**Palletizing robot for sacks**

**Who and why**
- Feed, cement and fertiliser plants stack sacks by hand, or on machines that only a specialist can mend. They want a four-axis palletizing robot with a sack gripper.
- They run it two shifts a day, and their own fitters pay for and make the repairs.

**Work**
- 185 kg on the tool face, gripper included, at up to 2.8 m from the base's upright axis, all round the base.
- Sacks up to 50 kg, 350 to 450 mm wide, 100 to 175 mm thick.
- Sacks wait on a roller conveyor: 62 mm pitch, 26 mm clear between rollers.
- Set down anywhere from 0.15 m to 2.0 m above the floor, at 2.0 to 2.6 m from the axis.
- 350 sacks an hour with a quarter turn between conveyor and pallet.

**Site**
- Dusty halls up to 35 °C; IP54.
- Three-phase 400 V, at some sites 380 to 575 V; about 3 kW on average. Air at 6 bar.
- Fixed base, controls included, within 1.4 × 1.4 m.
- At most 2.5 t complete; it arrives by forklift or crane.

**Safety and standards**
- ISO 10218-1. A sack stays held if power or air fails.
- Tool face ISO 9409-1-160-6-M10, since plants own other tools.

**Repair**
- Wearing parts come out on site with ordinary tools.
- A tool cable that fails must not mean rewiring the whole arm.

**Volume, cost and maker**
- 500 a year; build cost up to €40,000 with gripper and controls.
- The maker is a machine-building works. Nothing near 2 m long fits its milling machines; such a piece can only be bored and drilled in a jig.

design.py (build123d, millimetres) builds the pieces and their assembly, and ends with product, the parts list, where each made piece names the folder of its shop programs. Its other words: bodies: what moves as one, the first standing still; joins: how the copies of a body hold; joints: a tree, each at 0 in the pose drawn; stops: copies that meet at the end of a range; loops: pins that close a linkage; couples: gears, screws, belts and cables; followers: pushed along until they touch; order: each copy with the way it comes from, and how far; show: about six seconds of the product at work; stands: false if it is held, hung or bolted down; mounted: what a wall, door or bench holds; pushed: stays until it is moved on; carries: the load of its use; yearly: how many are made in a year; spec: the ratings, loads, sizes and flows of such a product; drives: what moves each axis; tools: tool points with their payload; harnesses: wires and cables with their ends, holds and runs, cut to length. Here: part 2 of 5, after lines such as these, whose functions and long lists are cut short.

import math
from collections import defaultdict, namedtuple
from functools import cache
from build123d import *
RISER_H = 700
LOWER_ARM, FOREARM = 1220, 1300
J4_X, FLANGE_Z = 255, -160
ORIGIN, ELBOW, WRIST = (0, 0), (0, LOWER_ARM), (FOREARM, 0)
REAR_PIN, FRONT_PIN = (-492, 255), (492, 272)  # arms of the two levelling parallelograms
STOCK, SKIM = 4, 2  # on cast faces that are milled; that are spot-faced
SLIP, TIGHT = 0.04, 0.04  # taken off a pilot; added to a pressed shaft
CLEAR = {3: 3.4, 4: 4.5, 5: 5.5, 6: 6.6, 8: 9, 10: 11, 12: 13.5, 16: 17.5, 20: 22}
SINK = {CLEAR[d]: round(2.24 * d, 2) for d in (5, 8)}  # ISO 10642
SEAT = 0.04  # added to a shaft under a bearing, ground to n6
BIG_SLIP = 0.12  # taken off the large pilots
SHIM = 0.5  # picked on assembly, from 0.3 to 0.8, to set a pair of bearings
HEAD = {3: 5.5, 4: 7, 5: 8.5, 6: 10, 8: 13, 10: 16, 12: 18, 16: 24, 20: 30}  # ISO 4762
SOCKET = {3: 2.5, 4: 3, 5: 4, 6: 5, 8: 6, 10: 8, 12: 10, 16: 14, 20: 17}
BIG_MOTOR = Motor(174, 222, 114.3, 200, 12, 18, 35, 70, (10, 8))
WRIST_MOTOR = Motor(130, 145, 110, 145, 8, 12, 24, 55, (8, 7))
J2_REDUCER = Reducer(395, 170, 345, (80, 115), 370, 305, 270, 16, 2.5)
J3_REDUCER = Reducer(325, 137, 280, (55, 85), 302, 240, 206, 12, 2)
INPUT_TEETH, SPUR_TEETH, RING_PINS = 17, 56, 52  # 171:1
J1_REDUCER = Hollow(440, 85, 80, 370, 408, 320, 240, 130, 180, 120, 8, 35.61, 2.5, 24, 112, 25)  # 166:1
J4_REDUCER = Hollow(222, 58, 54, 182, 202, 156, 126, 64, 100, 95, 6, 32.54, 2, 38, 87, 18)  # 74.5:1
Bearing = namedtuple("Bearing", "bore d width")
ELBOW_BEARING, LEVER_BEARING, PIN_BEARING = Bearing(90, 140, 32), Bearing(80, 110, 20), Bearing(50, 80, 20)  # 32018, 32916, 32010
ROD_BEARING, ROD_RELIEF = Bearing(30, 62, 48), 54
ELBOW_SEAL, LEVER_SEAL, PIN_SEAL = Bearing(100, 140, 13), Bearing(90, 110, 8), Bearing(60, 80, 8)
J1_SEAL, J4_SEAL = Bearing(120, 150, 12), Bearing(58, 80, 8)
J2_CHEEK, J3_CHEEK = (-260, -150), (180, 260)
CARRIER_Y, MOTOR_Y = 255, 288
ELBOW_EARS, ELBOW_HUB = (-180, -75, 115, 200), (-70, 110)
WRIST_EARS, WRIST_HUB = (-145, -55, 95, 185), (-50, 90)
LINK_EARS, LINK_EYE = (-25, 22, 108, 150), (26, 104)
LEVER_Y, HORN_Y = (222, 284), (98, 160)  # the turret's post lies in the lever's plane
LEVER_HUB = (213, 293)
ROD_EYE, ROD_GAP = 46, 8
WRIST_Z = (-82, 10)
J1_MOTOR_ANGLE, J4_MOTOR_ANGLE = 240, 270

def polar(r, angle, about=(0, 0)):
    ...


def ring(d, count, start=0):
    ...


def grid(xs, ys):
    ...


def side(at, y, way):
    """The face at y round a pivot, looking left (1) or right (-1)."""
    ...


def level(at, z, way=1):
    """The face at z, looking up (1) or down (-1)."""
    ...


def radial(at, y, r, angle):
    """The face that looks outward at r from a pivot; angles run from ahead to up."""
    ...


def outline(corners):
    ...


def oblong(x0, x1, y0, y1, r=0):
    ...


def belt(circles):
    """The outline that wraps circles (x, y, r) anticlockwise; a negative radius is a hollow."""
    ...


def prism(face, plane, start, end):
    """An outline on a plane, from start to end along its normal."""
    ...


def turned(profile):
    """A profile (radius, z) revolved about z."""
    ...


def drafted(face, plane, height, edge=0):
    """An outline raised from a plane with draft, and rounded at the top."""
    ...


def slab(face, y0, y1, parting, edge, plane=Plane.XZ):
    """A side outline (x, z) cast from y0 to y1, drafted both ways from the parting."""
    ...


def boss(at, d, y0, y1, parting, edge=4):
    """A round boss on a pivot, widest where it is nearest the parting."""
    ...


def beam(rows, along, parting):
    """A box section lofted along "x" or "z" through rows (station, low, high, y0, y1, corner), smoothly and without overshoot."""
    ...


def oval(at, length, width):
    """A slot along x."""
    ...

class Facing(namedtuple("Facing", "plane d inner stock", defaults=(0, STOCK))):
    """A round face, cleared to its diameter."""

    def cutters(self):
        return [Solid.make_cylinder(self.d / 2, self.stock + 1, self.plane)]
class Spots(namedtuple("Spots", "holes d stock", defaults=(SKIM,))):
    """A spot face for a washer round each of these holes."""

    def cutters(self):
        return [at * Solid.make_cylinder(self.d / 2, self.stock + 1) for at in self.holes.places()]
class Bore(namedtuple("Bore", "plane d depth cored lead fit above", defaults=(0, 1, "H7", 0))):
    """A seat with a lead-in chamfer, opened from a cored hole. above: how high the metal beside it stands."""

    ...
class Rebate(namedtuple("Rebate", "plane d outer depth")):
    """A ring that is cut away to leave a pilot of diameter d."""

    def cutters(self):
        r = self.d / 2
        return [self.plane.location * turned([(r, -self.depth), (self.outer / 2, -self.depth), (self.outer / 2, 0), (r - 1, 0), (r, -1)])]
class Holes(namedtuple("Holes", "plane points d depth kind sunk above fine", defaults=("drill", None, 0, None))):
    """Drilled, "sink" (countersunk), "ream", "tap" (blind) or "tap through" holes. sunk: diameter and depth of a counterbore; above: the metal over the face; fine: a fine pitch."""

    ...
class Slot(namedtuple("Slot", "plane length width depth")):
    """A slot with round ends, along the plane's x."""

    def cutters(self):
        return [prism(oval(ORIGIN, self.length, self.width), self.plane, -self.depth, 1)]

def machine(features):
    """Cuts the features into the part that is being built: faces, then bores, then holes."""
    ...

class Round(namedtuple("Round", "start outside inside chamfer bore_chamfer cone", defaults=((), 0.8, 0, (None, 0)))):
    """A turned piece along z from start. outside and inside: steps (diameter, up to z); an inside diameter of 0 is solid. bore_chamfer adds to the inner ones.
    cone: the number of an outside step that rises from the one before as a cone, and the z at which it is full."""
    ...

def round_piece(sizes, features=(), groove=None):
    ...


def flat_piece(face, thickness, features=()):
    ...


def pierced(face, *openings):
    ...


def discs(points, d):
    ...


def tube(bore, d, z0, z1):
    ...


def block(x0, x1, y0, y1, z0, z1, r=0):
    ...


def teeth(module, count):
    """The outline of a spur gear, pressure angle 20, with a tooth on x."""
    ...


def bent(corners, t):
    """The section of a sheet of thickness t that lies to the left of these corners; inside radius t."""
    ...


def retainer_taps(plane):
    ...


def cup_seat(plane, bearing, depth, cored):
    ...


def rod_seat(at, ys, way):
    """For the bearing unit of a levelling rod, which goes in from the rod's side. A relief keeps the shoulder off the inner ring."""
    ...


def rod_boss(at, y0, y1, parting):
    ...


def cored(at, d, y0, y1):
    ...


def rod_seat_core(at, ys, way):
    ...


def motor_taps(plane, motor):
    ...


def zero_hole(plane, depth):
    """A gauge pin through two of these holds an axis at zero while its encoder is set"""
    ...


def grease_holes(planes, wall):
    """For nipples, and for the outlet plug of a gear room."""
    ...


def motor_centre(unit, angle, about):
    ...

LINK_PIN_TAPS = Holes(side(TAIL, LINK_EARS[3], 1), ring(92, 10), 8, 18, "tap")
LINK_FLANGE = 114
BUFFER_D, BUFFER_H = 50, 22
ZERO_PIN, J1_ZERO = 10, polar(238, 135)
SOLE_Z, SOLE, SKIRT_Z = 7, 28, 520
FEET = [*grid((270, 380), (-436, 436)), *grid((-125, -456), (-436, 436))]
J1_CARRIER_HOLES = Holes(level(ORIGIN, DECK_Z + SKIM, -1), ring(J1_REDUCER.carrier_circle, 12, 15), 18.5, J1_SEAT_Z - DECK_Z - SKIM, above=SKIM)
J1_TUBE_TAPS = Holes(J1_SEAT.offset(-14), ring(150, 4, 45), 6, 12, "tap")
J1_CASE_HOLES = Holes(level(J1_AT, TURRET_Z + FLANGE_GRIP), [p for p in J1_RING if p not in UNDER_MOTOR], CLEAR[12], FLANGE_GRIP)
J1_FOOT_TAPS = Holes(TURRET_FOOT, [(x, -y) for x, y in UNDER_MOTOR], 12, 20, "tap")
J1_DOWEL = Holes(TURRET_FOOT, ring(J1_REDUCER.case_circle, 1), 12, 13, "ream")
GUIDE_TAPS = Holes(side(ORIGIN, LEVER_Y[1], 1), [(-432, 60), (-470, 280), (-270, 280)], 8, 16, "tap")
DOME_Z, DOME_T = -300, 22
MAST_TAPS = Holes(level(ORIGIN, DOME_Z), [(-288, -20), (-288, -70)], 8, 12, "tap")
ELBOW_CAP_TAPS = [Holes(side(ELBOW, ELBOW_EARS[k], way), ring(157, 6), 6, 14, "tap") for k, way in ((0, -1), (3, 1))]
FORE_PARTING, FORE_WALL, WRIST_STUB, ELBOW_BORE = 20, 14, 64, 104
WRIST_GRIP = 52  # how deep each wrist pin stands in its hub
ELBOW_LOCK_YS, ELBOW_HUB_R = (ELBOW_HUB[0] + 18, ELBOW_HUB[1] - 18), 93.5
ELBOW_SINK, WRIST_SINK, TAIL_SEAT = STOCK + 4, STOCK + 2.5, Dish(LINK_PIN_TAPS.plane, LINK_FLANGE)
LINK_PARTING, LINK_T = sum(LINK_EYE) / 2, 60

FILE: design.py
LINK_SEAT = PIN_SEAL.width + 2 + PIN_BEARING.width
LINK_GREASE = grease_holes([radial(at, LINK_PARTING, 60, 180) for at in (ORIGIN, ELBOW)], 25)
LINK_CUTS = [cut for at in (ORIGIN, ELBOW) for y, way in zip(LINK_EYE, (-1, 1))
             for cut in (Facing(side(at, y, way), 126, 66), cup_seat(side(at, y, way), PIN_BEARING, LINK_SEAT, 72))] + LINK_GREASE


@cache
def link_skin():
    both = lambda half: [*half, *((x, LOWER_ARM - z, r) for x, z, r in half[::-1])]
    bow = outline([*both([(25, -10, 16), (28, 45, 30), (-70, 235, 220)]), *both([(-42, 0, 16), (-203, 235, 200)])[::-1]])
    pocket = [(-30, 112, 12), (-90, 232, 200), (-90, 595, 12), (-183, 595, 12), (-183, 242, 180), (-76, 86, 12)]
    y0, y1 = LINK_PARTING - LINK_T / 2, LINK_PARTING + LINK_T / 2
    with BuildPart() as skin:
        add(slab(bow, y0, y1, LINK_PARTING, 9))
        for face in (outline(pocket), outline([(x, LOWER_ARM - z, r) for x, z, r in pocket[::-1]])):
            add([slab(face, y0 - 1, y0 + 16, y0 - 1, 9), slab(face, y1 - 16, y1 + 1, y1 + 1, 9)], mode=Mode.SUBTRACT)
        add([boss(at, 120, LINK_EYE[0] - STOCK, LINK_EYE[1] + STOCK, LINK_PARTING, 6) for at in (ORIGIN, ELBOW)])
    return skin.part


def link_cores():
    return [cored(at, 72, LINK_EYE[0] - 30, LINK_EYE[1] + 30) for at in (ORIGIN, ELBOW)]


def make_bowed_link():
    with BuildPart() as link:
        add(link_skin())
        add(link_cores(), mode=Mode.SUBTRACT)
        machine(LINK_CUTS)
    return link.part


# ================================================================ levelling rods: origin in the middle of an eye, length on z
ROD_PIN_D = 40


def rod_cuts(length):
    return [cut for at in (ORIGIN, (0, length)) for cut in
            (Facing(side(at, ROD_EYE / 2, 1), 86, 30), Facing(side(at, -ROD_EYE / 2, -1), 86, 30), Bore(side(at, ROD_EYE / 2, 1), ROD_PIN_D, ROD_EYE, 32))]


def eye_taps(length):
    """For the two set screws that secure each pin."""
    return [Holes(radial(at, 0, 40, angle + a), [ORIGIN], 6, 20.5, "tap through") for at, angle in ((ORIGIN, 270), ((0, length), 90)) for a in (-70, 70)]


def rod_cores(length):
    return [cored(at, 32, -50, 50) for at in (ORIGIN, (0, length))]


@cache
def rod_skin(length, width, plain):
    flute = oblong(-13, 13, plain, length - plain, 10)
    with BuildPart() as skin:
        add(slab(oblong(-25, 25, 0, length, 12), -width / 2, width / 2, 0, 6))
        add([slab(flute, -width / 2 - 1, -width / 2 + 5, -width / 2 - 1, 4), slab(flute, width / 2 - 5, width / 2 + 1, width / 2 + 1, 4)], mode=Mode.SUBTRACT)
        add([boss(at, 80, -ROD_EYE / 2 - STOCK, ROD_EYE / 2 + STOCK, 0, 5) for at in (ORIGIN, (0, length))])
    return skin.part


def levelling_rod(length, width, plain, taps=()):
    with BuildPart() as rod:
        add(rod_skin(length, width, plain))
        machine([*rod_cuts(length), *eye_taps(length), *taps])
    return rod.part


REAR_ROD, FRONT_ROD = (LOWER_ARM, 42, 400), (FOREARM, 34, 130)  # length, width, plain ends
ROD_BRACKETS = [Plane((0, REAR_ROD[1] / 2, z), (0, 0, way), (0, 1, 0)) for z, way in ((280, -1), (1010, 1))]
BRACKET_SCREWS = [(-25, 0), (-85, 0)]
ROD_TAPS = [Holes(plane, BRACKET_SCREWS, 5, 15, "tap") for plane in ROD_BRACKETS]


def make_rear_rod():
    return levelling_rod(*REAR_ROD, ROD_TAPS)


def make_front_rod():
    return levelling_rod(*FRONT_ROD)


# ================================================================ elbow lever: origin on the elbow axis
LEVER_PARTING = sum(LEVER_Y) / 2
HOOD_ANGLE = 130  # the way that the cable hood opens
HOOD_SEAT = Plane(Rot(0, -HOOD_ANGLE, 0) * side(ORIGIN, LEVER_HUB[1], 1).location)
HOOD_TAPS = Holes(HOOD_SEAT, [polar(92, a) for a in (75, 180, 285)], 6, 14, "tap")
LEVER_CAP_TAPS = retainer_taps(side(FRONT_PIN, LEVER_Y[1], 1))
LEVER_FACES, LEVER_GREASE = (side(ORIGIN, LEVER_HUB[0], -1), HOOD_SEAT), grease_holes([radial(ORIGIN, LEVER_PARTING, 111, 270)], 16)
LEVER_CUTS = [
    *(cut for face in LEVER_FACES for cut in (Facing(face, 226, 100), cup_seat(face, LEVER_BEARING, LEVER_Y[0] - LEVER_HUB[0] + LEVER_BEARING.width, 102))),
    HOOD_TAPS, Facing(LEVER_CAP_TAPS.plane, 128, 30), LEVER_CAP_TAPS, *LEVER_GREASE,
    *rod_seat(REAR_PIN, LEVER_Y, 1), *rod_seat(FRONT_PIN, LEVER_Y, -1)]


@cache
def lever_skin():
    vee = belt([(0, 0, 108), (*FRONT_PIN, 58), (0, 545, -400), (*REAR_PIN, 58)])
    pockets = [[(125, 10, 14), (432, 212, 14), (408, 262, 14), (100, 128, 14)], [(-125, 5, 14), (-100, 124, 14), (-408, 247, 14), (-432, 197, 14)]]
    with BuildPart() as skin:
        add(slab(vee, LEVER_Y[0] + 8, LEVER_Y[1] - 8, LEVER_PARTING, 9))
        add([slab(outline(p), LEVER_Y[1] - 30, LEVER_Y[1], LEVER_Y[1], 10) for p in pockets], mode=Mode.SUBTRACT)
        add(slab(outline(pockets[1]), LEVER_Y[0], LEVER_Y[0] + 18, LEVER_Y[0], 8), mode=Mode.SUBTRACT)
        add([boss(ORIGIN, 222, LEVER_HUB[0] - STOCK, LEVER_HUB[1] + STOCK, LEVER_PARTING, 6), rod_boss(REAR_PIN, *LEVER_Y, LEVER_PARTING),
             rod_boss(FRONT_PIN, LEVER_Y[0] - STOCK, LEVER_Y[1], LEVER_PARTING)])
    return skin.part


def lever_cores():
    hub = cored(ORIGIN, 102, LEVER_HUB[0] - 30, LEVER_HUB[1] + 30) + cored(ORIGIN, 190, LEVER_PARTING - 6, LEVER_PARTING + 6)
    return [hub, rod_seat_core(REAR_PIN, LEVER_Y, 1), rod_seat_core(FRONT_PIN, LEVER_Y, -1)]


def make_elbow_lever():
    with BuildPart() as lever:
        add(lever_skin())
        add(lever_cores(), mode=Mode.SUBTRACT)
        machine(LEVER_CUTS)
    return lever.part


# ================================================================ wrist housing: origin on the wrist pivot
WRIST_PARTING = sum(HORN_Y) / 2
J4_AT = (J4_X, 0)
J4_MOTOR_AT = motor_centre(J4_REDUCER, J4_MOTOR_ANGLE, J4_AT)
WRIST_FOOT, WRIST_TOP, J4_MOTOR_SEAT = level(J4_AT, WRIST_Z[0], -1), level(J4_AT, WRIST_Z[1]), level(J4_MOTOR_AT, WRIST_Z[1])
J4_CASE_TAPS = Holes(WRIST_FOOT, ring(J4_REDUCER.case_circle, 8, 22.5), 8, 16, "tap")
WRIST_CAP_TAPS = [Holes(side(ORIGIN, WRIST_EARS[k], way), ring(116, 4, 45), 6, 14, "tap") for k, way in ((0, -1), (3, 1))]
WRIST_DECK = 6
WRIST_BRACKET_TAPS = Holes(level(ORIGIN, WRIST_DECK), [(165, 72), (322, 72)], 6, 12, "tap")
J4_GREASE = grease_holes([level(polar(70, angle, J4_AT), WRIST_DECK) for angle in (195, 15)], 18)
WRIST_SEAT = 48  # spigot, bearing, grease gap and seal
WRIST_GREASE = grease_holes([radial(ORIGIN, y, 71, 180) for y in (WRIST_EARS[0] + 36, WRIST_EARS[3] - 36)], 32)
WRIST_CUTS = [
    Facing(WRIST_FOOT, 244, 170), Bore(WRIST_FOOT, J4_REDUCER.pilot, 56, J4_REDUCER.pilot - 8), J4_CASE_TAPS,
    *(Facing(taps.plane, 150, 70) for taps in WRIST_CAP_TAPS), *(cup_seat(taps.plane, PIN_BEARING, WRIST_SEAT, 72) for taps in WRIST_CAP_TAPS), *WRIST_CAP_TAPS,
    *rod_seat(FRONT_PIN, HORN_Y, 1), zero_hole(level((J4_X, -180), -78, -1), 16),  # its gauge takes the flange's dowel hole
    Facing(WRIST_TOP, 112, 72), Bore(WRIST_TOP, J4_SEAL.d, J4_SEAL.width, 72), Facing(J4_MOTOR_SEAT, 186, 80), Bore(J4_MOTOR_SEAT, WRIST_MOTOR.pilot, 10, 102),
    motor_taps(J4_MOTOR_SEAT, WRIST_MOTOR)]
WRIST_JIG_HOLES = [WRIST_BRACKET_TAPS, *J4_GREASE, *WRIST_GREASE]


def wrist_pockets():
    """They lighten the housing from below"""
    pockets = [[(84, -122, 10), (192, -122, 8), (192, -100, 8), (160, -70, 10), (143, -28, 6), (126, -28, 6), (124, -72, 20), (84, -72, 10)],
               [(126, 40, 6), (144, 40, 8), (196, 108, 6), (126, 108, 8)], [(366, 40, 6), (366, 110, 8), (300, 110, 6)]]
    return [prism(outline(p), Plane.XY, -110, -16) for p in pockets]


def wrist_cores():
    """The pivot's bore, the rod's seat, and the gear room with the pinion's pocket."""
    room = Pos(*J4_AT) * turned([(0, -130), (87, -130), (87, -12, 8), (36, -12), (36, 35), (0, 35)])
    return [cored(ORIGIN, 72, -235, 220), rod_seat_core(FRONT_PIN, HORN_Y, 1), room + Pos(*J4_MOTOR_AT) * turned([(0, -62), (45, -62, 5), (45, 0), (51, 0), (51, 35), (0, 35)])]


@cache
def wrist_casting():
    plan = outline([(20, -140, 12), (165, -140, 30), (180, -196, 25), (330, -196, 25), (340, -100, 60), (385, -30, 80), (380, 160, 25), (20, 168, 12)])
    stay = outline([(20, -20, 12), (200, -20, 12), (160, 45, 30), (395, 196, 30), (470, 150, 12), (500, 300, 12), (110, 62, 120), (20, 62, 12)])
    strut = [(-70, 318, 374, -20, 154, 14), (10, 356, 416, -5, 157, 14), (140, 430, 482, 60, 157, 12), (265, 490, 548, 102, 156, 12)]
    with BuildPart() as casting:
        add(slab(plan, -WRIST_DECK, 78, 36, 8, Plane.XY))
        add(prism(outline([(-250, -88), (243, -75), (243, WRIST_DECK - 3), (-250, WRIST_DECK + 10)]), Plane.YZ, 0, 400), mode=Mode.INTERSECT)  # draft, left of the parting
        add([boss(ORIGIN, 148, WRIST_EARS[0] - STOCK, WRIST_EARS[3] + STOCK, 20, 6), beam(strut, "z", WRIST_PARTING)])
        add(slab(stay, HORN_Y[0] + 8, HORN_Y[1] - 4, WRIST_PARTING, 8))
        add(rod_boss(FRONT_PIN, *HORN_Y, WRIST_PARTING))
        add(Pos(*J4_AT) * turned([(0, WRIST_Z[0] - STOCK), (118, WRIST_Z[0] - STOCK), (119, -60), (56, -60), (54, WRIST_Z[1] + STOCK), (0, WRIST_Z[1] + STOCK)]))
        add(drafted(oblong(-67, 67, -67, 67, 14), level(J4_MOTOR_AT, -10), 20 + STOCK))
        add(prism(oblong(-120, 112, WRIST_EARS[1], WRIST_EARS[2], 22), Plane.XY, -120, 120), mode=Mode.SUBTRACT)  # the fork's gap
        add([slab(oblong(x0, x1, -64, -8, 12), y, 180, 180, 8) for x0, x1, y in ((85, 205, 130), (220, 290, 132), (303, 345, 130))], mode=Mode.SUBTRACT)
        add(prism(outline([(40, 22, 12), (122, 22, 12), (122, 165, 12)]), Plane.YZ, 330, 520), mode=Mode.SUBTRACT)  # window in the strut
        add(slab(oblong(462, 502, 180, 206, 11), 138, 170, 170, 6), mode=Mode.SUBTRACT)
        add([*wrist_cores(), *wrist_pockets()], mode=Mode.SUBTRACT)
    return casting.part


def make_wrist_housing():
    with BuildPart() as wrist:
        add(wrist_casting())
        machine(WRIST_CUTS + WRIST_JIG_HOLES)
    return wrist.part


# ================================================================ standard parts
@cache
def make_screw(d, length):
    with BuildPart() as screw:
        add(turned([(0, -length), (d / 2 - 0.5, -length), (d / 2, 0.5 - length), (d / 2, 0), (HEAD[d] / 2, 0), (HEAD[d] / 2, 0.9 * d), (HEAD[d] / 2 - 0.1 * d, d), (0, d)]))
        with BuildSketch(Plane.XY.offset(d)):
            RegularPolygon(SOCKET[d] / 2, 6, major_radius=False)
        extrude(amount=-0.55 * d, mode=Mode.SUBTRACT)
    return screw.part


@cache
def make_sunk_screw(d, length):
    head = SINK[CLEAR[d]] / 2
    with BuildPart() as screw:
        add(turned([(0, -length), (d / 2, -length), (d / 2, d / 2 - head), (head, 0), (0, 0)]))
        with BuildSketch():
            RegularPolygon(round(0.6 * d) / 2, 6, major_radius=False)
        extrude(amount=-0.4 * d, mode=Mode.SUBTRACT)
    return screw.part


@cache
def make_set_screw(d, length):
    with BuildPart() as screw:
        add(Round(-length, [(d, 0)], chamfer=0.6).solid())
        with BuildSketch():
            RegularPolygon(d / 4, 6, major_radius=False)
        extrude(amount=-d, mode=Mode.SUBTRACT)
    return screw.part


@cache
def make_lock_screw():
    """A set screw with a dog point; its shoulder is at z = 0."""
    (d, length), (point, reach) = LOCK_SCREW, LOCK_POINT
    with BuildPart() as screw:
        add([Pos(0, 0, length - reach) * make_set_screw(d, length - reach), Round(-reach, [(point, 1)], chamfer=0.5).solid()])
    return screw.part


@cache
def make_nut(d, flats, height):
    with BuildPart() as nut:
        with BuildSketch():
            RegularPolygon(flats / 2, 6, major_radius=False)
            Circle(d / 2, mode=Mode.SUBTRACT)
        extrude(amount=height)
    return nut.part


@cache
def make_washer(bore, d, t):
    return tube(bore, d, 0, t)


@cache
def make_dowel(d, length):
    return Round(0, [(d, length)], chamfer=1).solid()


def raceway(b, gap):
    return [(b.bore / 2 + (b.d - b.bore) / 2 * share + gap, z) for share, z in ((0.8, 0), (0.55, b.width))]


@cache
def make_cone(b):
    """Inner ring and rollers of a tapered roller bearing; its back face is at z = 0."""
    return turned([(b.bore / 2, 1), (b.bore / 2 + 1, 0), *raceway(b, -0.02), (b.bore / 2, b.width)])


@cache
def make_cup(b):
    r = b.d / 2
    return turned([(r, 0), (r, b.width - 1), (r - 1, b.width), *raceway(b, 0.02)[::-1]])


def double_raceway(gap):
    b = ROD_BEARING
    return [(24 + gap, 0), (21 + gap, b.width / 2 - 4), (21 + gap, b.width / 2 + 4), (24 + gap, b.width)]


@cache
def make_rod_bearing_inner():
    b = ROD_BEARING
    return turned([(b.bore / 2, 0), *double_raceway(-0.02), (b.bore / 2 + 1, b.width), (b.bore / 2, b.width - 1)])


@cache
def make_rod_bearing_outer():
    r = ROD_BEARING.d / 2
    return turned([(r, 0), (r, ROD_BEARING.width), *double_raceway(0.02)[::-1]])


@cache
def make_lip_seal(s):
    lip, rim = s.bore / 2, s.d / 2
    return turned([(rim, 0), (rim, s.width), (lip + 1, s.width), (lip, 3), (lip, 1.5), (lip + 3, 1.5), (lip + 3, s.width - 2.5), (rim - 2.5, s.width - 2.5), (rim - 2.5, 0)])


CORD, GROOVE = 3, (2.4, 4.2)  # O-rings, squeezed by a fifth: depth and width of the groove
MOTOR_O_RING, FLANGE_O_RING = 123, 88  # mean diameters of those between faces


@cache
def make_o_ring(mean):
    with BuildPart() as o_ring:
        Torus(mean / 2, CORD / 2)
    return o_ring.part


def o_ring_groove(d, z):
    return tube(d - 2 * GROOVE[0], d + 2, z - GROOVE[1] / 2, z + GROOVE[1] / 2)


def face_groove(mean, z=0):
    """The ring lies against the outer wall, where the grease pushes it."""
    return tube(mean + CORD - 2 * GROOVE[1], mean + CORD, z, z + GROOVE[0])


@cache
def make_grease_plug():
    with BuildPart() as plug:
        with BuildSketch():
            RegularPolygon(5, 6, major_radius=False)
        extrude(amount=4)
        add(tube(0, 6, -10, 0))
    return plug.part


@cache
def make_buffer():
    return turned([(0, -14), (5, -14), (5, 0), (BUFFER_D / 2 - 1, 0), (BUFFER_D / 2 - 3, BUFFER_H, 5), (0, BUFFER_H)])


@cache
def make_grease_nipple():
    with BuildPart() as nipple:
        add(turned([(0, -6), (3, -6), (3, 5), (2, 7), (3.2, 9), (3.2, 10), (2, 12), (0, 12)]))
        with BuildSketch():
            RegularPolygon(5, 6, major_radius=False)
        extrude(amount=4)
    return nipple.part


# ================================================================ servo motors: flange face at z = 0, shaft up, sockets toward x
SHOULDER = 12  # of the shaft, which the pinion seats on
MOTOR_CAP_TAPS = Holes(level(ORIGIN, -BIG_MOTOR.length, -1), ring(156, 4, 45), 4, 10)
MOTOR_CAP_HOLES = Holes(MOTOR_CAP_TAPS.plane.offset(20), MOTOR_CAP_TAPS.points, CLEAR[4], 20, sunk=(8, 3))


def octagon(width, cut):
    a, b = width / 2, width / 2 - cut
    return outline([(a, -b), (a, b), (b, a), (-b, a), (-a, b), (-a, -b), (-b, -a), (b, -a)])


def motor_sockets(m):
    """The mouths of its sockets. The small motor's brake shares the power socket."""
    sockets = {"power": Vector(m.side / 2 + 16, 0, 48 - m.length), "encoder": Vector(m.side / 2 + 6, 0, -m.length - 16)}
    return sockets | ({"brake": Vector(m.side / 2 + 10, 0, 16 - m.length)} if m is BIG_MOTOR else {})


def draw_bolt(m):
    return 8 if m.shaft > 30 else 6


@cache
def make_motor_housing(m):
    with BuildPart() as housing:
        extrude(octagon(m.side, round(0.07 * m.side)), -m.flange)
        extrude(octagon(m.side, round(0.3 * m.side)), -m.length)
        add(Round(0, [(m.pilot - SLIP, 6)]).solid())
        add(Solid.make_cylinder(13, 20, Plane(motor_sockets(m)["power"], z_dir=(-1, 0, 0))))
        if m is BIG_MOTOR:
            add(Solid.make_cylinder(8, 14, Plane(motor_sockets(m)["brake"], z_dir=(-1, 0, 0))))
            machine([MOTOR_CAP_TAPS])
        add([tube(0, m.side - 20, 10 - m.length, -m.flange - 6), tube(0, m.shaft + 10.06, -m.length, 6), face_groove(MOTOR_O_RING, -GROOVE[0])], mode=Mode.SUBTRACT)
        machine([Holes(Plane.XY, ring(m.circle, 4, 45), CLEAR[m.screw], m.flange)])
    return housing.part


@cache
def make_motor_stator(m):
    return tube(0.56 * m.side + 2, m.side - 20, 48 - m.length, -m.flange - 6)


@cache
def make_motor_brake(m):
    return tube(m.shaft + 11, m.side - 20, 10 - m.length, 42 - m.length)


def key_slot(m):
    return Slot(Plane((m.shaft / 2, 0, (SHOULDER + m.reach) / 2), (0, 0, 1), (1, 0, 0)), m.reach // 10 * 10 - 20, m.key[0] - 0.02, m.key[1] - 3)  # DIN 6885, P9


@cache
def make_motor_rotor(m):
    steps = [(m.shaft + 10, 56 - m.length), (0.56 * m.side, -m.flange - 6.2), (m.shaft + 10, SHOULDER), (m.shaft - 0.02, m.reach)]
    return round_piece(Round(-m.length - 8, steps, [(0, m.reach - 26), (draw_bolt(m), m.reach)], 0.5), [key_slot(m)])


@cache
def make_motor_key(m):
    slot = key_slot(m)
    return prism(oval(ORIGIN, slot.length, m.key[0]), slot.plane, -slot.depth, m.key[1] - slot.depth)


@cache
def make_motor_encoder(m):
    back = level(ORIGIN, -m.length, -1)
    with BuildPart() as cap:
        add(drafted(octagon(m.side - 4 if m is BIG_MOTOR else 92, round(0.3 * m.side if m is BIG_MOTOR else 26)), back, 20, 3))
        add([drafted(octagon(84, 22), back, 40, 3), drafted(oblong(0, m.side / 2 - 4, -25, 25, 4), back, 31, 2)])
        add(Solid.make_cylinder(8, 14, Plane(motor_sockets(m)["encoder"], z_dir=(-1, 0, 0))))
        if m is BIG_MOTOR:  # the lugs and screws of its cover
            add([drafted(lug, back, 28, 1) for lug in discs(ring(98, 4, 45), 16)])
            add([back.location * Pos(*at, z) * make_screw(4, 6) for z, points in ((28, ring(98, 4, 45)), (31, [(50, 0)])) for at in points])
        add(tube(0, 60, -m.length - 12, -m.length), mode=Mode.SUBTRACT)
        machine([MOTOR_CAP_HOLES] * (m is BIG_MOTOR))
    return cap.part


# ================================================================ pinions on the motors' shafts
Pinion = namedtuple("Pinion", "motor module teeth start end bolt")
J1_PINION = Pinion(BIG_MOTOR, J1_REDUCER.module, J1_REDUCER.pinion, 113, 142, 80)
J2_PINION = Pinion(BIG_MOTOR, J2_REDUCER.module, INPUT_TEETH, 178, 203, 140)
J3_PINION = Pinion(BIG_MOTOR, J3_REDUCER.module, INPUT_TEETH, 145, 170, 110)
J4_PINION = Pinion(WRIST_MOTOR, J4_REDUCER.module, J4_REDUCER.pinion, 36, 56, 20)
BOLT_SUNK, KEYWAY = 9, 3.3


def pinion_blank(p):
    m, tip = p.motor, p.module * (p.teeth + 2)
    if p is J4_PINION:
        return Round(SHOULDER, [(m.shaft + 20, p.start), (tip, p.end)], [(m.shaft, p.end)], 0.5)
    return Round(SHOULDER, [(m.shaft + 20, m.reach + 12), (math.floor(tip - 5.5 * p.module), p.start), (tip, p.end)],
                 [(m.shaft, m.reach + 2), (CLEAR[8], p.end - BOLT_SUNK), (15, p.end)], 0.5)


def pinion_keyway(p):
    """Milled through the hub, since a broach can't enter a blind bore."""
    m = p.motor
    return Slot(Plane((m.shaft / 2 + 10, 0, m.reach / 2), (0, 0, 1), (1, 0, 0)), m.reach, m.key[0] + 0.02, 12)


def make_pinion(p):
    m = p.motor
    with BuildPart() as pinion:
        add(pinion_blank(p).solid())
        extrude(Plane.XY.offset(p.start) * pierced(discs([ORIGIN], 100)[0], teeth(p.module, p.teeth)), p.end - p.start, dir=(0, 0, 1), mode=Mode.SUBTRACT)
        if p is J4_PINION:
            add(block(0, m.shaft / 2 + KEYWAY, -m.key[0] / 2, m.key[0] / 2, 0, p.end), mode=Mode.SUBTRACT)  # DIN 6885
        else:
            machine([pinion_keyway(p)])
    return pinion.part


PINION_WASHER = Round(0, [(34, 4)], [(CLEAR[6], 4)], 0.5)


def make_pinion_washer():
    return round_piece(PINION_WASHER)


# ================================================================ shoulder reducers: carrier face at z = 0, gears at the far end
def spur_circle(r):
    return r.module * (INPUT_TEETH + SPUR_TEETH)


def case_bore(r):
    return r.pilot - 22


def carrier_screws(r):
    """Twenty-four, less those that would meet the motor's."""
    return [p for k, p in enumerate(ring(r.carrier_circle, 24)) if k % 6 != 3 or r.carrier_circle > BIG_MOTOR.circle + 50]


def main_bearing_seats(r):
    return 38, r.length - 54


def make_reducer_case(r):
    (low, high), top = main_bearing_seats(r), r.length - 23.5
    with BuildPart() as case:
        add(Round(10, [(r.pilot, r.flange[0]), (r.d, r.flange[1]), (r.pilot - BIG_SLIP, top)],
                  [(r.hub + 0.1, 24), (case_bore(r), low + 20), (case_bore(r) - 24, high), (case_bore(r), top)]).solid())
        add(o_ring_groove(r.pilot, r.flange[1] + 12), mode=Mode.SUBTRACT)
        machine([Holes(Plane.XY.offset(r.flange[1]), ring(r.case_circle, 18), CLEAR[12], r.flange[1] - r.flange[0])])
    return case.part


def make_reducer_carrier(r):
    low, high = main_bearing_seats(r)
    body = Round(0, [(r.hub - BIG_SLIP, low - 0.05), (case_bore(r) - 40, high + 20.05), (r.hub, r.length - 22.2)], [(64, r.length - 22.2)])
    return round_piece(body, [Holes(level(ORIGIN, 0, -1), carrier_screws(r), r.screw, 30), Holes(Plane.XY.offset(r.length), ring(spur_circle(r), 3), 36, r.length - 40)], face_groove(MOTOR_O_RING))


@cache
def make_main_bearing(r):
    return Round(0, [(case_bore(r), 20)], [(case_bore(r) - 39.94, 20)]).solid()


@cache
def make_reducer_crankshaft(r):
    with BuildPart() as crankshaft:
        extrude(Plane.XY.offset(r.length - 22) * teeth(r.module, SPUR_TEETH), 20)
        add(tube(0, 35.94, 40.2, r.length - 22))
    return crankshaft.part


# ================================================================ cheek plates: on the turret's cheek at z = 0, motor outward
PLATE_CORE = 92
PLATE_RIM, PLATE_HUB, PLATE_PILOT, CARRIER_Z = 20, MOTOR_Y - J3_CHEEK[1], 9, CARRIER_Y - J3_CHEEK[1]


def plate_holes(cheek, r):
    return (Holes(level(ORIGIN, PLATE_RIM), ring(cheek.circle, 12, 15), CLEAR[12], PLATE_RIM, sunk=(20, 9)),
            Holes(level(ORIGIN, PLATE_HUB), carrier_screws(r), CLEAR[r.screw], PLATE_HUB - CARRIER_Z, sunk=(HEAD[r.screw] + 2, r.screw + 1)))

def plate_cuts(cheek, r):
    front, rim, back = level(ORIGIN, PLATE_HUB), level(ORIGIN, PLATE_RIM), level(ORIGIN, -PLATE_PILOT, -1)
    return [Facing(back, cheek.bore + 16, PLATE_CORE), Rebate(back, cheek.bore - BIG_SLIP, cheek.d + 4, PLATE_PILOT), Bore(back, r.hub, PLATE_PILOT + CARRIER_Z, PLATE_CORE),
            Bore(level(ORIGIN, CARRIER_Z, -1), BIG_MOTOR.pilot, PLATE_HUB + 0.5 - CARRIER_Z, PLATE_CORE),
            Facing(front, r.hub + 50, PLATE_CORE), motor_taps(front, BIG_MOTOR)._replace(depth=20), *plate_holes(cheek, r),
            Holes(rim, ring(cheek.circle, 1, cheek.zero), CLEAR[ZERO_PIN], PLATE_RIM),
            Holes(rim, [polar(cheek.circle / 2, cheek.zero + gap + a) for gap in (0, 180, 270) for a in (-5, 5)], 8, PLATE_RIM, "tap through")]  # for jacking screws


def plate_skin(cheek, r):
    low, high, rim, hub = -PLATE_PILOT - STOCK, PLATE_HUB + STOCK, cheek.d / 2, r.hub / 2
    return turned([(0, low), (cheek.bore / 2 + STOCK, low), (cheek.bore / 2 + STOCK + 1, -STOCK), (rim, -STOCK), (rim - 0.7, PLATE_RIM, 4), (hub + 16, PLATE_RIM, 6), (hub + 4, high), (0, high)])


def plate_core():
    return tube(0, PLATE_CORE, -45, 65)


def make_cheek_plate(cheek, r):
    with BuildPart() as plate:
        add(plate_skin(cheek, r))
        add(plate_core(), mode=Mode.SUBTRACT)
        machine(plate_cuts(cheek, r))
    return plate.part


# ================================================================ hollow reducers of J1 and J4: carrier face at z = 0, gear on top
J1_CASE_TAPS = Holes(level(ORIGIN, J1_REDUCER.height), J1_CASE_HOLES.points, 12, 30)
J1_UNDER_HOLES = Holes(level(ORIGIN, J1_REDUCER.height - J1_REDUCER.case_h, -1), J1_FOOT_TAPS.points, CLEAR[12], J1_REDUCER.case_h, sunk=(20, 17))
J1_CASE_CUTS = [J1_CASE_TAPS, J1_UNDER_HOLES, J1_DOWEL._replace(plane=J1_CASE_TAPS.plane)]
J4_CASE_HOLES = Holes(level(ORIGIN, J4_REDUCER.height - J4_REDUCER.case_h, -1), J4_CASE_TAPS.points, CLEAR[8], J4_REDUCER.case_h, sunk=(14, 13))
J1_CARRIER_TAPS = Holes(level(ORIGIN, 0, -1), J1_CARRIER_HOLES.points, 16, 28)
J4_CARRIER_TAPS = Holes(level(ORIGIN, 0, -1), ring(J4_REDUCER.carrier_circle, 6), 10, 20)


def hollow_seats(u):
    """Bore, outside and width of the two main bearings, and where they stand."""
    width = u.height // 5
    return Bearing(u.hub - 10, u.pilot - 14, width), (u.height // 3, u.height - width)


def make_hollow_case(u, holes):
    b, (low, high) = hollow_seats(u)
    with BuildPart() as case:
        add(Round(u.height - u.case_h, [(u.d, u.height), (u.pilot - BIG_SLIP, u.height + 9)],
                  [(u.hub + 0.1, low - 6), (b.d, low + b.width), (b.d - 8, high), (b.d, u.height + 9)]).solid())
        add(o_ring_groove(u.pilot, u.height + 4.5), mode=Mode.SUBTRACT)
        machine(holes)
    return case.part


def make_hollow_carrier(u, holes):
    b, (low, high) = hollow_seats(u)
    top = u.height + 7
    return round_piece(Round(0, [(u.hub - SLIP, low - 0.05), (b.bore - 0.06, u.height + 0.05), (u.hub, top)], [(u.bore, 34), (u.sleeve + 10.06, 46), (u.sleeve + 0.06, top)]), [holes],
                       face_groove(FLANGE_O_RING) if u is J4_REDUCER else None)


@cache
def make_hollow_bearing(u):
    b = hollow_seats(u)[0]
    return Round(0, [(b.d, b.width)], [(b.bore, b.width)]).solid()


def gear_screws(u):
    return ring((u.bore + 10 + u.sleeve) / 2, 6, 30)


def gear_taps(u):
    return Holes(level(ORIGIN, u.gear_z), gear_screws(u), u.screw, 18)


def make_input_sleeve(u):
    return round_piece(Round(34.05, [(u.sleeve + 10, 45.95), (u.sleeve, u.gear_z), (u.bore + 8 - SLIP, u.gear_z + 6)], [(u.bore, u.gear_z + 6)]), [gear_taps(u)])


def centre_gear_blank(u):
    return Round(0, [(u.module * (u.wheel + 2), u.face)], [(u.bore + 8, u.face)], 0.5)


def centre_gear_holes(u):
    return Holes(level(ORIGIN, u.face), gear_screws(u), CLEAR[u.screw], u.face)


def make_centre_gear(u):
    with BuildPart() as gear:
        extrude(teeth(u.module, u.wheel), u.face)
        add(centre_gear_blank(u).solid(), mode=Mode.INTERSECT)
        machine([centre_gear_holes(u)])
    return gear.part


J1_TUBE = Round(0, [(176 - 2 * BIG_SLIP, 7), (J1_REDUCER.bore - BIG_SLIP, 36), (J1_SEAL.bore, 210)], [(108, 210)], 1.5)
J1_TUBE_GROOVE_Z = 26
J1_TUBE_HOLES = Holes(level(ORIGIN, 7), J1_TUBE_TAPS.points, CLEAR[6], 7)
# The tool's face: ISO 9409-1-160-6-M10
TOOL_CIRCLE, FLANGE_TURN = 160, 30  # turned so that its screws pass the fork's cylinder
FLANGE_T = WRIST_Z[0] - J4_REDUCER.height - FLANGE_Z
TOOL_RECESS = 8
TOOL_FLANGE = Round(0, [(200, FLANGE_T + 3)], [(100, TOOL_RECESS), (56, FLANGE_T), (J4_REDUCER.hub, FLANGE_T + 3)])  # its rim covers the screws of J4's case, which go in first
J4_TUBE = Round(0, [(56 + TIGHT, FLANGE_T - TOOL_RECESS), (J4_SEAL.bore, 166)], [(50, 166)], 0.5)
TOOL_TAPS = Holes(level(ORIGIN, 0, -1), ring(TOOL_CIRCLE, 6, -FLANGE_TURN), 10, 14, "tap")
TOOL_DOWEL = Holes(level(ORIGIN, 0, -1), [(80, 0)], 10, 12, "ream")
FLANGE_HOLES = Holes(level(ORIGIN, 0, -1), J4_CARRIER_TAPS.points, CLEAR[10], FLANGE_T, sunk=(17, 11))


def make_j1_cable_tube():
    return round_piece(J1_TUBE, [J1_TUBE_HOLES], o_ring_groove(J1_REDUCER.bore, J1_TUBE_GROOVE_Z))


def make_j4_cable_tube():
    return round_piece(J4_TUBE)


def make_tool_flange():
    return round_piece(TOOL_FLANGE, [TOOL_TAPS, TOOL_DOWEL, FLANGE_HOLES])


CAP_T, ELBOW_SPIGOT, WRIST_SPIGOT = 10, 8, 12
# The pivots' seals face outward: their lips keep dust out, and lift to let spent grease go
# The elbow shaft's z is the arm's y. The harness comes in at its left end, and leaves by the window.
# Shaft and pins go in chilled. The shaft's right seal track is smaller than the hub's bore; its collar stops in the hub's seat, and the set screws' points clock and lock it.
# For service the lever, both caps and the set screws come off, and a draw bolt through the shaft pulls it out to the left:
# its shoulder and collar bring the left bearing and seal along, and the hub strips the right cone.
ELBOW_SHOULDERS = (ELBOW_EARS[0] + ELBOW_SPIGOT + ELBOW_BEARING.width, ELBOW_EARS[3] - ELBOW_SPIGOT - ELBOW_BEARING.width)
SHAFT_END, SHAFT_BORE, SHAFT_COLLAR = LEVER_Y[1] - SHIM, 56, (118, 14)
LOCK_SCREW, LOCK_POINT = (12, 45), (8.5, 6)  # ISO 4028: diameter and length
ELBOW_SHAFT = Round(ELBOW_EARS[0] + ELBOW_SPIGOT, [
    (ELBOW_BEARING.bore + SEAT, ELBOW_SHOULDERS[0]), (ELBOW_SEAL.bore, ELBOW_HUB[0]), (ELBOW_BORE + 2 * TIGHT, ELBOW_HUB[1] - ELBOW_SINK), (SHAFT_COLLAR[0], ELBOW_HUB[1] + SHAFT_COLLAR[1]),
    (ELBOW_SEAL.bore, ELBOW_SHOULDERS[1]), (ELBOW_BEARING.bore + SEAT, LEVER_Y[0]), (LEVER_BEARING.bore + SEAT, SHAFT_END)], [(SHAFT_BORE, SHAFT_END)], 1,
    cone=(3, ELBOW_HUB[1] - ELBOW_SINK + (SHAFT_COLLAR[0] - ELBOW_BORE) / 2))
SHAFT_WINDOW = Slot(Plane((ELBOW_BORE / 2, 0, FORE_PARTING), (0, 0, 1), (1, 0, 0)), 108, 40, 38)
SHAFT_HOLES = Holes(Plane((-ELBOW_BORE / 2, 0, 0), (0, 0, 1), (-1, 0, 0)), grid(ELBOW_LOCK_YS, (0,)), LOCK_POINT[0] + 0.2, LOCK_POINT[1] + 1, above=0.5)
SHAFT_TAPS = Holes(level(ORIGIN, SHAFT_END), ring(68, 6), 5, 12, "tap")
ELBOW_CAP = Round(SHIM - ELBOW_SPIGOT, [(ELBOW_BEARING.d - BIG_SLIP, 0), (174, CAP_T)], [(124, 0), (0, CAP_T)])
ELBOW_RING = ELBOW_CAP._replace(inside=[(124, 0), (98, CAP_T - LEVER_SEAL.width), (LEVER_SEAL.d, CAP_T)])
ELBOW_CAP_HOLES = Holes(level(ORIGIN, CAP_T), ELBOW_CAP_TAPS[0].points, CLEAR[6], CAP_T, sunk=(11, 6))
SHAFT_RING_T = LEVER_HUB[1] - LEVER_Y[1]
SHAFT_RING = Round(0, [(LEVER_SEAL.bore, SHAFT_RING_T)], [(52, SHAFT_RING_T)])  # the lever's outer seal runs on it
SHAFT_RING_HOLES = Holes(level(ORIGIN, SHAFT_RING_T), SHAFT_TAPS.points, CLEAR[5], SHAFT_RING_T, "sink")
WRIST_SHOULDER = WRIST_EARS[3] - WRIST_SPIGOT - PIN_BEARING.width - WRIST_HUB[1]
WRIST_PIN = Round(-WRIST_GRIP, [(WRIST_STUB + 2.5 * TIGHT, -WRIST_SINK), (WRIST_STUB + 2 * (WRIST_SINK - STOCK), 4), (PIN_SEAL.bore, WRIST_SHOULDER),
                        (PIN_BEARING.bore + SEAT, WRIST_SHOULDER + PIN_BEARING.width)], cone=(1, -STOCK))
WRIST_PIN_TAP = Holes(level(ORIGIN, WRIST_SHOULDER + PIN_BEARING.width), [ORIGIN], 16, 26, "tap")  # for a puller
WRIST_CAP = Round(SHIM - WRIST_SPIGOT, [(PIN_BEARING.d - BIG_SLIP, 0), (138, CAP_T)], [(70, -8), (0, CAP_T)])
WRIST_CAP_HOLES = ELBOW_CAP_HOLES._replace(points=WRIST_CAP_TAPS[0].points)
LINK_CONES = (LINK_EYE[0] + LINK_SEAT - PIN_BEARING.width, LINK_EYE[1] - LINK_SEAT + PIN_BEARING.width)
# The spacer slides in the fork's right ear. A screw draws it against a shim on the pin's end, which sets the bearings from outside.
# The cones only rock, and are a push fit (g6) on the pin: it goes in by hand, so no press bears on the rollers, and they follow the shim.
LINK_SPACER_FLOOR = (-12, -4)
LINK_SPACER = Round(LINK_EARS[0], [(PIN_SEAL.bore - SLIP, LINK_CONES[0])], [(20, LINK_SPACER_FLOOR[0]), (CLEAR[12], LINK_SPACER_FLOOR[1]), (40, LINK_CONES[0])])
LINK_PIN = Round(LINK_SPACER_FLOOR[1] + SHIM, [(40 - SLIP, LINK_CONES[0] + 1), (PIN_BEARING.bore - SLIP / 2, LINK_CONES[1]), (PIN_SEAL.bore - SLIP, LINK_EARS[3]), (LINK_FLANGE, LINK_EARS[3] + CAP_T)])
LINK_PIN_HOLES = Holes(level(ORIGIN, LINK_EARS[3] + CAP_T), LINK_PIN_TAPS.points, CLEAR[8], CAP_T)
LINK_PIN_JACKS = Holes(LINK_PIN_HOLES.plane, ring(92, 2, 18), 6, CAP_T, "tap through")  # for jacking screws
LINK_PIN_CUTS = [Holes(level(ORIGIN, LINK_PIN.start, -1), [ORIGIN], 12, 30, "tap"), LINK_PIN_HOLES, LINK_PIN_JACKS]
# The forearm's pin is the crank's with a cone under its flange
TAIL_PIN = LINK_PIN._replace(outside=[*LINK_PIN.outside[:2], (PIN_SEAL.bore - SLIP, LINK_EARS[3] - TAIL_SEAT.depth(PIN_SEAL.bore - SLIP)), LINK_PIN.outside[3]], cone=(3, LINK_EARS[3]))
TAIL_PIN_CUTS = [LINK_PIN_CUTS[0], *(holes._replace(depth=CAP_T + 10) for holes in LINK_PIN_CUTS[1:])]
# A rod's pin stands on the face of the boss that holds its bearing.
ROD_PIN = Round(0.5 - ROD_BEARING.width, [(ROD_BEARING.bore + SEAT, 0), (ROD_PIN_D + 1.5 * TIGHT, ROD_GAP + ROD_EYE), (76, ROD_GAP + ROD_EYE + 6)])
ROD_PIN_TAP = Holes(level(ORIGIN, ROD_PIN.start, -1), [ORIGIN], 10, 24, "tap")
PIN_WASHER = Round(0, [(39, 4)], [(CLEAR[10], 4)], 0.5)
RETAINER = Round(0, [(110, 6)], [(54, 6)])
LEVER_CAP = Round(0, [(110, 6)], [(44, 2), (0, 6)])
RETAINER_HOLES = Holes(level(ORIGIN, 6), LEVER_CAP_TAPS.points, CLEAR[5], 6, "sink")


def make_elbow_shaft():
    return round_piece(ELBOW_SHAFT, [SHAFT_WINDOW, SHAFT_HOLES, SHAFT_TAPS])


def make_shaft_plug():
    return Round(0, [(SHAFT_BORE, 8)], [(0, 2), (SHAFT_BORE - 4, 8)], 0.5).solid()


def make_elbow_cap():
    return round_piece(ELBOW_CAP, [ELBOW_CAP_HOLES])


def make_elbow_ring():
    return round_piece(ELBOW_RING, [ELBOW_CAP_HOLES])


@cache
def make_shim(bore, d, holes=()):
    return flat_piece(pierced(*discs([ORIGIN], d), *discs([ORIGIN], bore), *discs(holes, CLEAR[5])), SHIM)


def make_elbow_shim():
    return make_shim(ELBOW_CAP.inside[0][0], ELBOW_BEARING.d - 0.8)


def make_wrist_shim():
    return make_shim(WRIST_CAP.inside[0][0], PIN_BEARING.d - 0.8)


def make_lever_shim():
    return make_shim(SHAFT_BORE, LEVER_BEARING.bore - 0.8, tuple(SHAFT_TAPS.points))


def make_link_shim():
    return make_shim(CLEAR[12], 38)


def make_shaft_ring():
    return round_piece(SHAFT_RING, [SHAFT_RING_HOLES])


@cache
def make_wrist_pin():
    return round_piece(WRIST_PIN, [WRIST_PIN_TAP])


@cache
def make_wrist_cap():
    return round_piece(WRIST_CAP, [WRIST_CAP_HOLES])


def make_link_pin():
    return round_piece(LINK_PIN, LINK_PIN_CUTS)


def make_tail_pin():
    return round_piece(TAIL_PIN, TAIL_PIN_CUTS)


@cache
def make_link_spacer():
    return round_piece(LINK_SPACER)


@cache
def make_rod_pin():
    return round_piece(ROD_PIN, [ROD_PIN_TAP])


@cache
def make_pin_washer():
    return round_piece(PIN_WASHER)


@cache
def make_retainer():
    return round_piece(RETAINER, [RETAINER_HOLES])


def make_lever_cap():
    return round_piece(LEVER_CAP, [RETAINER_HOLES])


# ================================================================ what guides the harness
HOOD_H, HOOD_WALL, HOOD_FLANGE = 98, 5, 8
HOOD_HOLES = Holes(level(ORIGIN, HOOD_FLANGE - SKIM), HOOD_TAPS.points, CLEAR[6], HOOD_FLANGE - SKIM)
HOOD_SPOTS = Spots(HOOD_HOLES, 13)  # under the screws' heads
HOOD_TIE = level((88, 0), HOOD_H - HOOD_WALL, -1)
HOOD_CUTS = [Facing(level((10, 0), 0, -1), 290, 120), HOOD_SPOTS, HOOD_HOLES, Holes(level(tuple(HOOD_TIE.origin), HOOD_H), grid((0,), (-14, 14)), 6, HOOD_WALL)]


def hood_core():
    return drafted(outline([(-73, -73, 71), (170, -73, 12), (170, 73, 12), (-73, 73, 71)]), level(ORIGIN, -20), HOOD_H + 20 - HOOD_WALL, 6)


def hood_casting():
    foot = Plane.XY.offset(-STOCK)
    with BuildPart() as hood:
        add(drafted(outline([(-78, -78, 76), (125, -78, 12), (125, 78, 12), (-78, 78, 76)]), foot, HOOD_H + STOCK, 8))
        add(drafted(outline([(-106, -106, 104), (45, -106, 30), (45, 106, 30), (-106, 106, 104)]), foot, HOOD_FLANGE + STOCK, 2))
        add(hood_core(), mode=Mode.SUBTRACT)
        add(prism(outline([(112, -20), (200, -20), (200, 120), (106, 120)]), Plane.XZ, -100, 100), mode=Mode.SUBTRACT)
    return hood.part


def make_cable_hood():
    with BuildPart() as hood:
        add(hood_casting())
        machine(HOOD_CUTS)
    return hood.part


BRACKET_T, TAB_ANGLE, TAB = 3, 30, 70
GUIDE_GAP = 42
GUIDE_SPACER = Round(0, [(18, GUIDE_GAP)], [(CLEAR[8], GUIDE_GAP)], 0.5)
GUIDE_Y = LEVER_Y[1] + GUIDE_GAP
GUIDE_TAB = Plane((-475, GUIDE_Y, -20), (0, *polar(1, 90 - TAB_ANGLE)), (0, *polar(1, 180 - TAB_ANGLE)))
GUIDE_TIES = [Plane((x, GUIDE_Y, -215), (1, 0, 0), (0, -1, 0)) for x in (-385, -205)] + [GUIDE_TAB.shift_origin(GUIDE_TAB.from_local_coords((45, 0)))]


def tie_slots(plane, span=30):
    """Two slots for a cable tie; the cable lies on the plane, along its x."""
    return [prism(oblong(-5, 5, y - 2, y + 2, 1.5), plane, -BRACKET_T - 1, 1) for y in (-span / 2, span / 2)]


CLAMP_T, CLAMP_SCREWS = 1.5, grid((-20, 3), (-28.5, 28.5))


@cache
def make_clamp_cover():
    """It covers the tie at the end of a loop, and stands on that tie's plane."""
    half = [(-35, 0), (-20, 0), (-20, 24)]
    with BuildPart() as cover:
        add(prism(bent([*half, *((-y, z) for y, z in half[::-1])], CLAMP_T), Plane.YZ, -27, 10))
        machine([Holes(level(ORIGIN, CLAMP_T), CLAMP_SCREWS, CLEAR[4], CLAMP_T)])
    return cover.part


@cache
def make_guide_spacer():
    return round_piece(GUIDE_SPACER)


def make_cable_guide():
    shape = [(-512, -300, 25), (-250, -300, 10), (-180, -245, 10), (-180, -180, 10), (-412, -180, 15), (-412, -45, 10), (-440, -32), (-440, 60), (-512, 60)]
    with BuildPart() as guide:
        add(prism(bent([polar(TAB, 90 - TAB_ANGLE, (GUIDE_Y, -20)), (GUIDE_Y, -20), (GUIDE_Y, -310)], BRACKET_T), Plane.YZ, -520, -170))
        add(prism(outline(shape), Plane.XZ, -400, -300), mode=Mode.INTERSECT)
        add([slot for plane in GUIDE_TIES for slot in tie_slots(plane)], mode=Mode.SUBTRACT)
        machine([Holes(side(ORIGIN, GUIDE_Y + BRACKET_T, 1), GUIDE_TAPS.points, CLEAR[8], BRACKET_T), Holes(GUIDE_TIES[2], CLAMP_SCREWS, CLEAR[4], BRACKET_T)])
        with BuildSketch(Plane.XZ.offset(-GUIDE_Y)), Locations((-462, -115), (-320, -250)), GridLocations(12, 0, 5, 1):  # for the ties of the user's leads
            Circle(2.5)
        extrude(amount=-BRACKET_T, mode=Mode.SUBTRACT)
    return guide.part


ROD_TIE = Plane(Rot(0, -TAB_ANGLE, 0) * Pos(45, 0, BRACKET_T))
ROD_BRACKET_HOLES = Holes(level(ORIGIN, BRACKET_T), BRACKET_SCREWS, CLEAR[5], BRACKET_T)


@cache
def make_rod_bracket():
    with BuildPart() as bracket:
        add(prism(bent([(-110, 0), ORIGIN, polar(TAB, TAB_ANGLE)], BRACKET_T), Plane.XZ, -35, 35))
        add(tie_slots(ROD_TIE), mode=Mode.SUBTRACT)
        machine([ROD_BRACKET_HOLES, Holes(ROD_TIE, CLAMP_SCREWS, CLEAR[4], BRACKET_T)])
    return bracket.part


# The mast takes the harness as it comes up through J1, right of the crank's swing.
MAST_X = -345
MAST_HOLES = Holes(MAST_TAPS.plane.offset(BRACKET_T), MAST_TAPS.points, CLEAR[8], BRACKET_T)
MAST_TIE = Plane((MAST_X, -42, -38), (0, 0, 1), (-1, 0, 0))


def make_cable_mast():
    with BuildPart() as mast:
        add(prism(bent([(MAST_X, -25), (MAST_X, -170), (-302, -250), (-302, DOME_Z), (-270, DOME_Z)], BRACKET_T), Plane.XZ, 8, 84))
        add(tie_slots(MAST_TIE, 46), mode=Mode.SUBTRACT)
        machine([MAST_HOLES])
    return mast.part


WRIST_BRACKET_Y = 102
WRIST_TIES = [Plane((x, WRIST_BRACKET_Y - BRACKET_T, z), along, (0, -1, 0)) for x, z, along in ((215, 55, (1, 0, 0)), (305, 145, (0, 0, 1)))]


def make_wrist_bracket():
    shape = [(150, -10), (335, -10), (335, 165, 12), (270, 165, 12), (195, 95, 20), (195, 30, 6), (150, 30, 6)]
    with BuildPart() as bracket:
        add(prism(bent([(61, WRIST_DECK), (WRIST_BRACKET_Y, WRIST_DECK), (WRIST_BRACKET_Y, 180)], BRACKET_T), Plane.YZ, 140, 340))
        add(prism(outline(shape), Plane.XZ, -120, -50), mode=Mode.INTERSECT)
        add([slot for plane in WRIST_TIES for slot in tie_slots(plane)], mode=Mode.SUBTRACT)
        machine([Holes(WRIST_BRACKET_TAPS.plane.offset(BRACKET_T), WRIST_BRACKET_TAPS.points, CLEAR[6], BRACKET_T)])
    return bracket.part


def make_cable_clip(d):
    """A rubber-lined P-clip: the screw at the origin, the cable along x beside it."""
    centre = Plane((0, d / 2 + 9, d / 2 + 2), (0, 1, 0), (1, 0, 0))
    with BuildPart() as clip:
        add([block(-8, 8, -8, d / 2 + 9, 0, 2), prism(discs([ORIGIN], d + 3.8)[0], centre, -8, 8)])
        add([prism(discs([ORIGIN], d)[0], centre, -9, 9), tube(0, CLEAR[6], -1, 3)], mode=Mode.SUBTRACT)
    return clip.part


# ================================================================ riser: a welded box
RISER_X, RISER_BOX, RISER_WALL, RISER_TOP_T, RISER_FOOT_T, RISER_WINDOW, RISER_FOOT_WINDOW = -25, 930, 8, 30, 20, 250, 400
RISER_SEAT = 27  # what is left of the top under each foot: the eight seats are milled in one plane after welding
RISER_TAPS = Holes(level((-RISER_X, 0), RISER_SEAT), FEET, 20, RISER_SEAT, "tap through")
RISER_SEATS = [Facing(Plane(at), 76, 0, RISER_TOP_T - RISER_SEAT) for at in RISER_TAPS.places()]
ANCHOR_HOLES = Holes(level(ORIGIN, RISER_FOOT_T), [p for p in grid((-505, 0, 505), (-505, 0, 505)) if p != ORIGIN], 26, RISER_FOOT_T)


def riser_top_blank():
    return flat_piece(pierced(oblong(-485, 485, -485, 485, 15), oblong(-RISER_WINDOW, RISER_WINDOW, -RISER_WINDOW, RISER_WINDOW, 60)), RISER_TOP_T)


def make_riser_top():
    with BuildPart() as top:
        add(riser_top_blank())
        machine([*RISER_SEATS, RISER_TAPS])
    return top.part


def make_riser_foot():
    window = oblong(-RISER_FOOT_WINDOW, RISER_FOOT_WINDOW, -RISER_FOOT_WINDOW, RISER_FOOT_WINDOW, 60)
    return flat_piece(pierced(oblong(-545, 545, -545, 545, 30), window), RISER_FOOT_T, [ANCHOR_HOLES])


@cache
def make_riser_wall():
    return flat_piece(oblong(-RISER_BOX / 2, RISER_BOX / 2 - RISER_WALL, 0, RISER_H - RISER_SEAT - RISER_FOOT_T), RISER_WALL)


# ================================================================ controller, in the pedestal's frame
CABINET_X, CABINET_W, CABINET_TOP, CABINET_T, FLOOR_T = (-640, -170), 300, 508, 3, 8
CABINET_FLOOR = SOLE + FLOOR_T
BACK_WALL = Plane((CABINET_X[1] - CABINET_T, 0, 0), (0, -1, 0), (-1, 0, 0))  # from inside: x across, y up
OUTER_WALL = Plane((CABINET_X[1], 0, 0), (0, 1, 0), (1, 0, 0))
SIDE_WALL = side(ORIGIN, -CABINET_W, -1)
LEFT_WALL = side(ORIGIN, CABINET_W - CABINET_T, -1)  # from inside
DOORWAY = Plane((CABINET_X[0], 0, 0), (0, -1, 0), (-1, 0, 0))
# A bought unit on a foot plate: its face, its middle there, its size, and its screws.
Unit = namedtuple("Unit", "face at size screw")
AMPLIFIER = Unit(BACK_WALL, (-80, 395), (330, 190, 150), 5)
COMPUTER = Unit(BACK_WALL, (182, 405), (120, 130, 150), 5)
POWER_SUPPLY = Unit(BACK_WALL, (-70, 190), (65, 124, 127), 5)
CONTACTORS = [Unit(BACK_WALL, (-205, z), (60, 90, 100), 5) for z in (115, 230)]
BATTERY_BOX = Unit(SIDE_WALL, (-565, 370), (80, 80, 75), 5)  # outside, so that its cells are changed with the power on and the door shut
TRANSFORMER = Unit(level(ORIGIN, CABINET_FLOOR), (-335, -145), (265, 165, 230), 6)  # core 3UI 132
# The amplifier's fins stand out through the back wall, where two fans in the louvred cover blow on them: 0.57 m2, or 35 K at 550 W.
FINS, FIN_PITCH, FIN_H, FIN_OUT = 40, 8, 170, 42
FANS, FAN_SIDE, FAN_T, FAN_SCREWS = [(y - AMPLIFIER.at[0], AMPLIFIER.at[1]) for y in (-80, 80)], 119, 38, grid((-52.4, 52.4), (-52.4, 52.4))
UNIT_FOOT = 5
BOARD_AT, BOARD_SIZE, BOARD_T, BOARD_LIFT = (-425, 150), (180, 140), 1.6, 10
BOARD_SCREWS = grid((-84, 0, 84), (-64, 64))
# The door shuts on a foam gasket, against the wrap's flanges and a sill above and below.
# It hangs on two hinges, and is held by two locks and by the breaker's handle, which lets go only when the breaker is off.
DOOR_W, DOOR_MIDDLE, SILL_H, GASKET_T, GASKET_W, DOOR_GAP = CABINET_W - 32, (CABINET_FLOOR + CABINET_TOP - CABINET_T) / 2, 26, 6, 14, 4
SILL_ZS = (CABINET_FLOOR + SILL_H / 2, CABINET_TOP - CABINET_T - SILL_H / 2)
DOOR, DOOR_FOLD, DOOR_SWING, DOOR_ZS = DOORWAY.offset(DOOR_GAP), 20, 110, (DOOR_MIDDLE - 150, DOOR_MIDDLE + 150)
KNUCKLE, LEAF_T, LEAF_SCREWS = 7, 4, grid((55,), (-18, 18))
HINGES = [level((DOOR.origin.X - CABINET_T - KNUCKLE, CABINET_W + KNUCKLE), z) for z in DOOR_ZS]
WALL_LEAF, DOOR_LEAF = Plane((0, -KNUCKLE, 0), (1, 0, 0), (0, 1, 0)), Plane((KNUCKLE, 0, 0), (0, -1, 0), (-1, 0, 0))  # a hinge's two seats
LOCK_X, LOCK_BITE = 245, 10
# Inside are lost 40 W in the computer, 34 in the amplifier's logic, 14 in the supply, 16 in coils and board, and up to 150 in the transformer.
# The walls pass 7 W/K and the heat exchanger in the door 10: 15 K, or 50 C in a hall at 35 C. Its outer air goes in and out by slots in the door.
EXCHANGER, EXCHANGER_PORTS = Unit(Plane(DOOR.location * Rot(0, 180, 0)), (0, DOOR_MIDDLE), (210, 390, 100), 5), grid((0,), (-120, 120))
AIR_INLET = Unit(OUTER_WALL, (-190, 220), (150, 100, 70), 5)
COVER_Y, COVER_Z, COVER_DEPTH = (-170, 268), (292, 498), 88
COVER_SCREWS = grid((COVER_Y[0] - 14, COVER_Y[1] + 14), (COVER_Z[0] + 14, COVER_Z[1] - 14))
HARNESS_HOLE, FAN_LEAD_HOLES, AIR_LEAD_HOLE = (0, 80), [(y - 31, 250) for y, _ in FANS], (-42, 150)
BREAKER_AT, BUTTON_AT, INLET_AT = (-535, 250), (-595, 455), (-535, 90)
LOCKS, HANDLE_AT = grid((LOCK_X,), DOOR_ZS), (LOCK_X, BREAKER_AT[1])
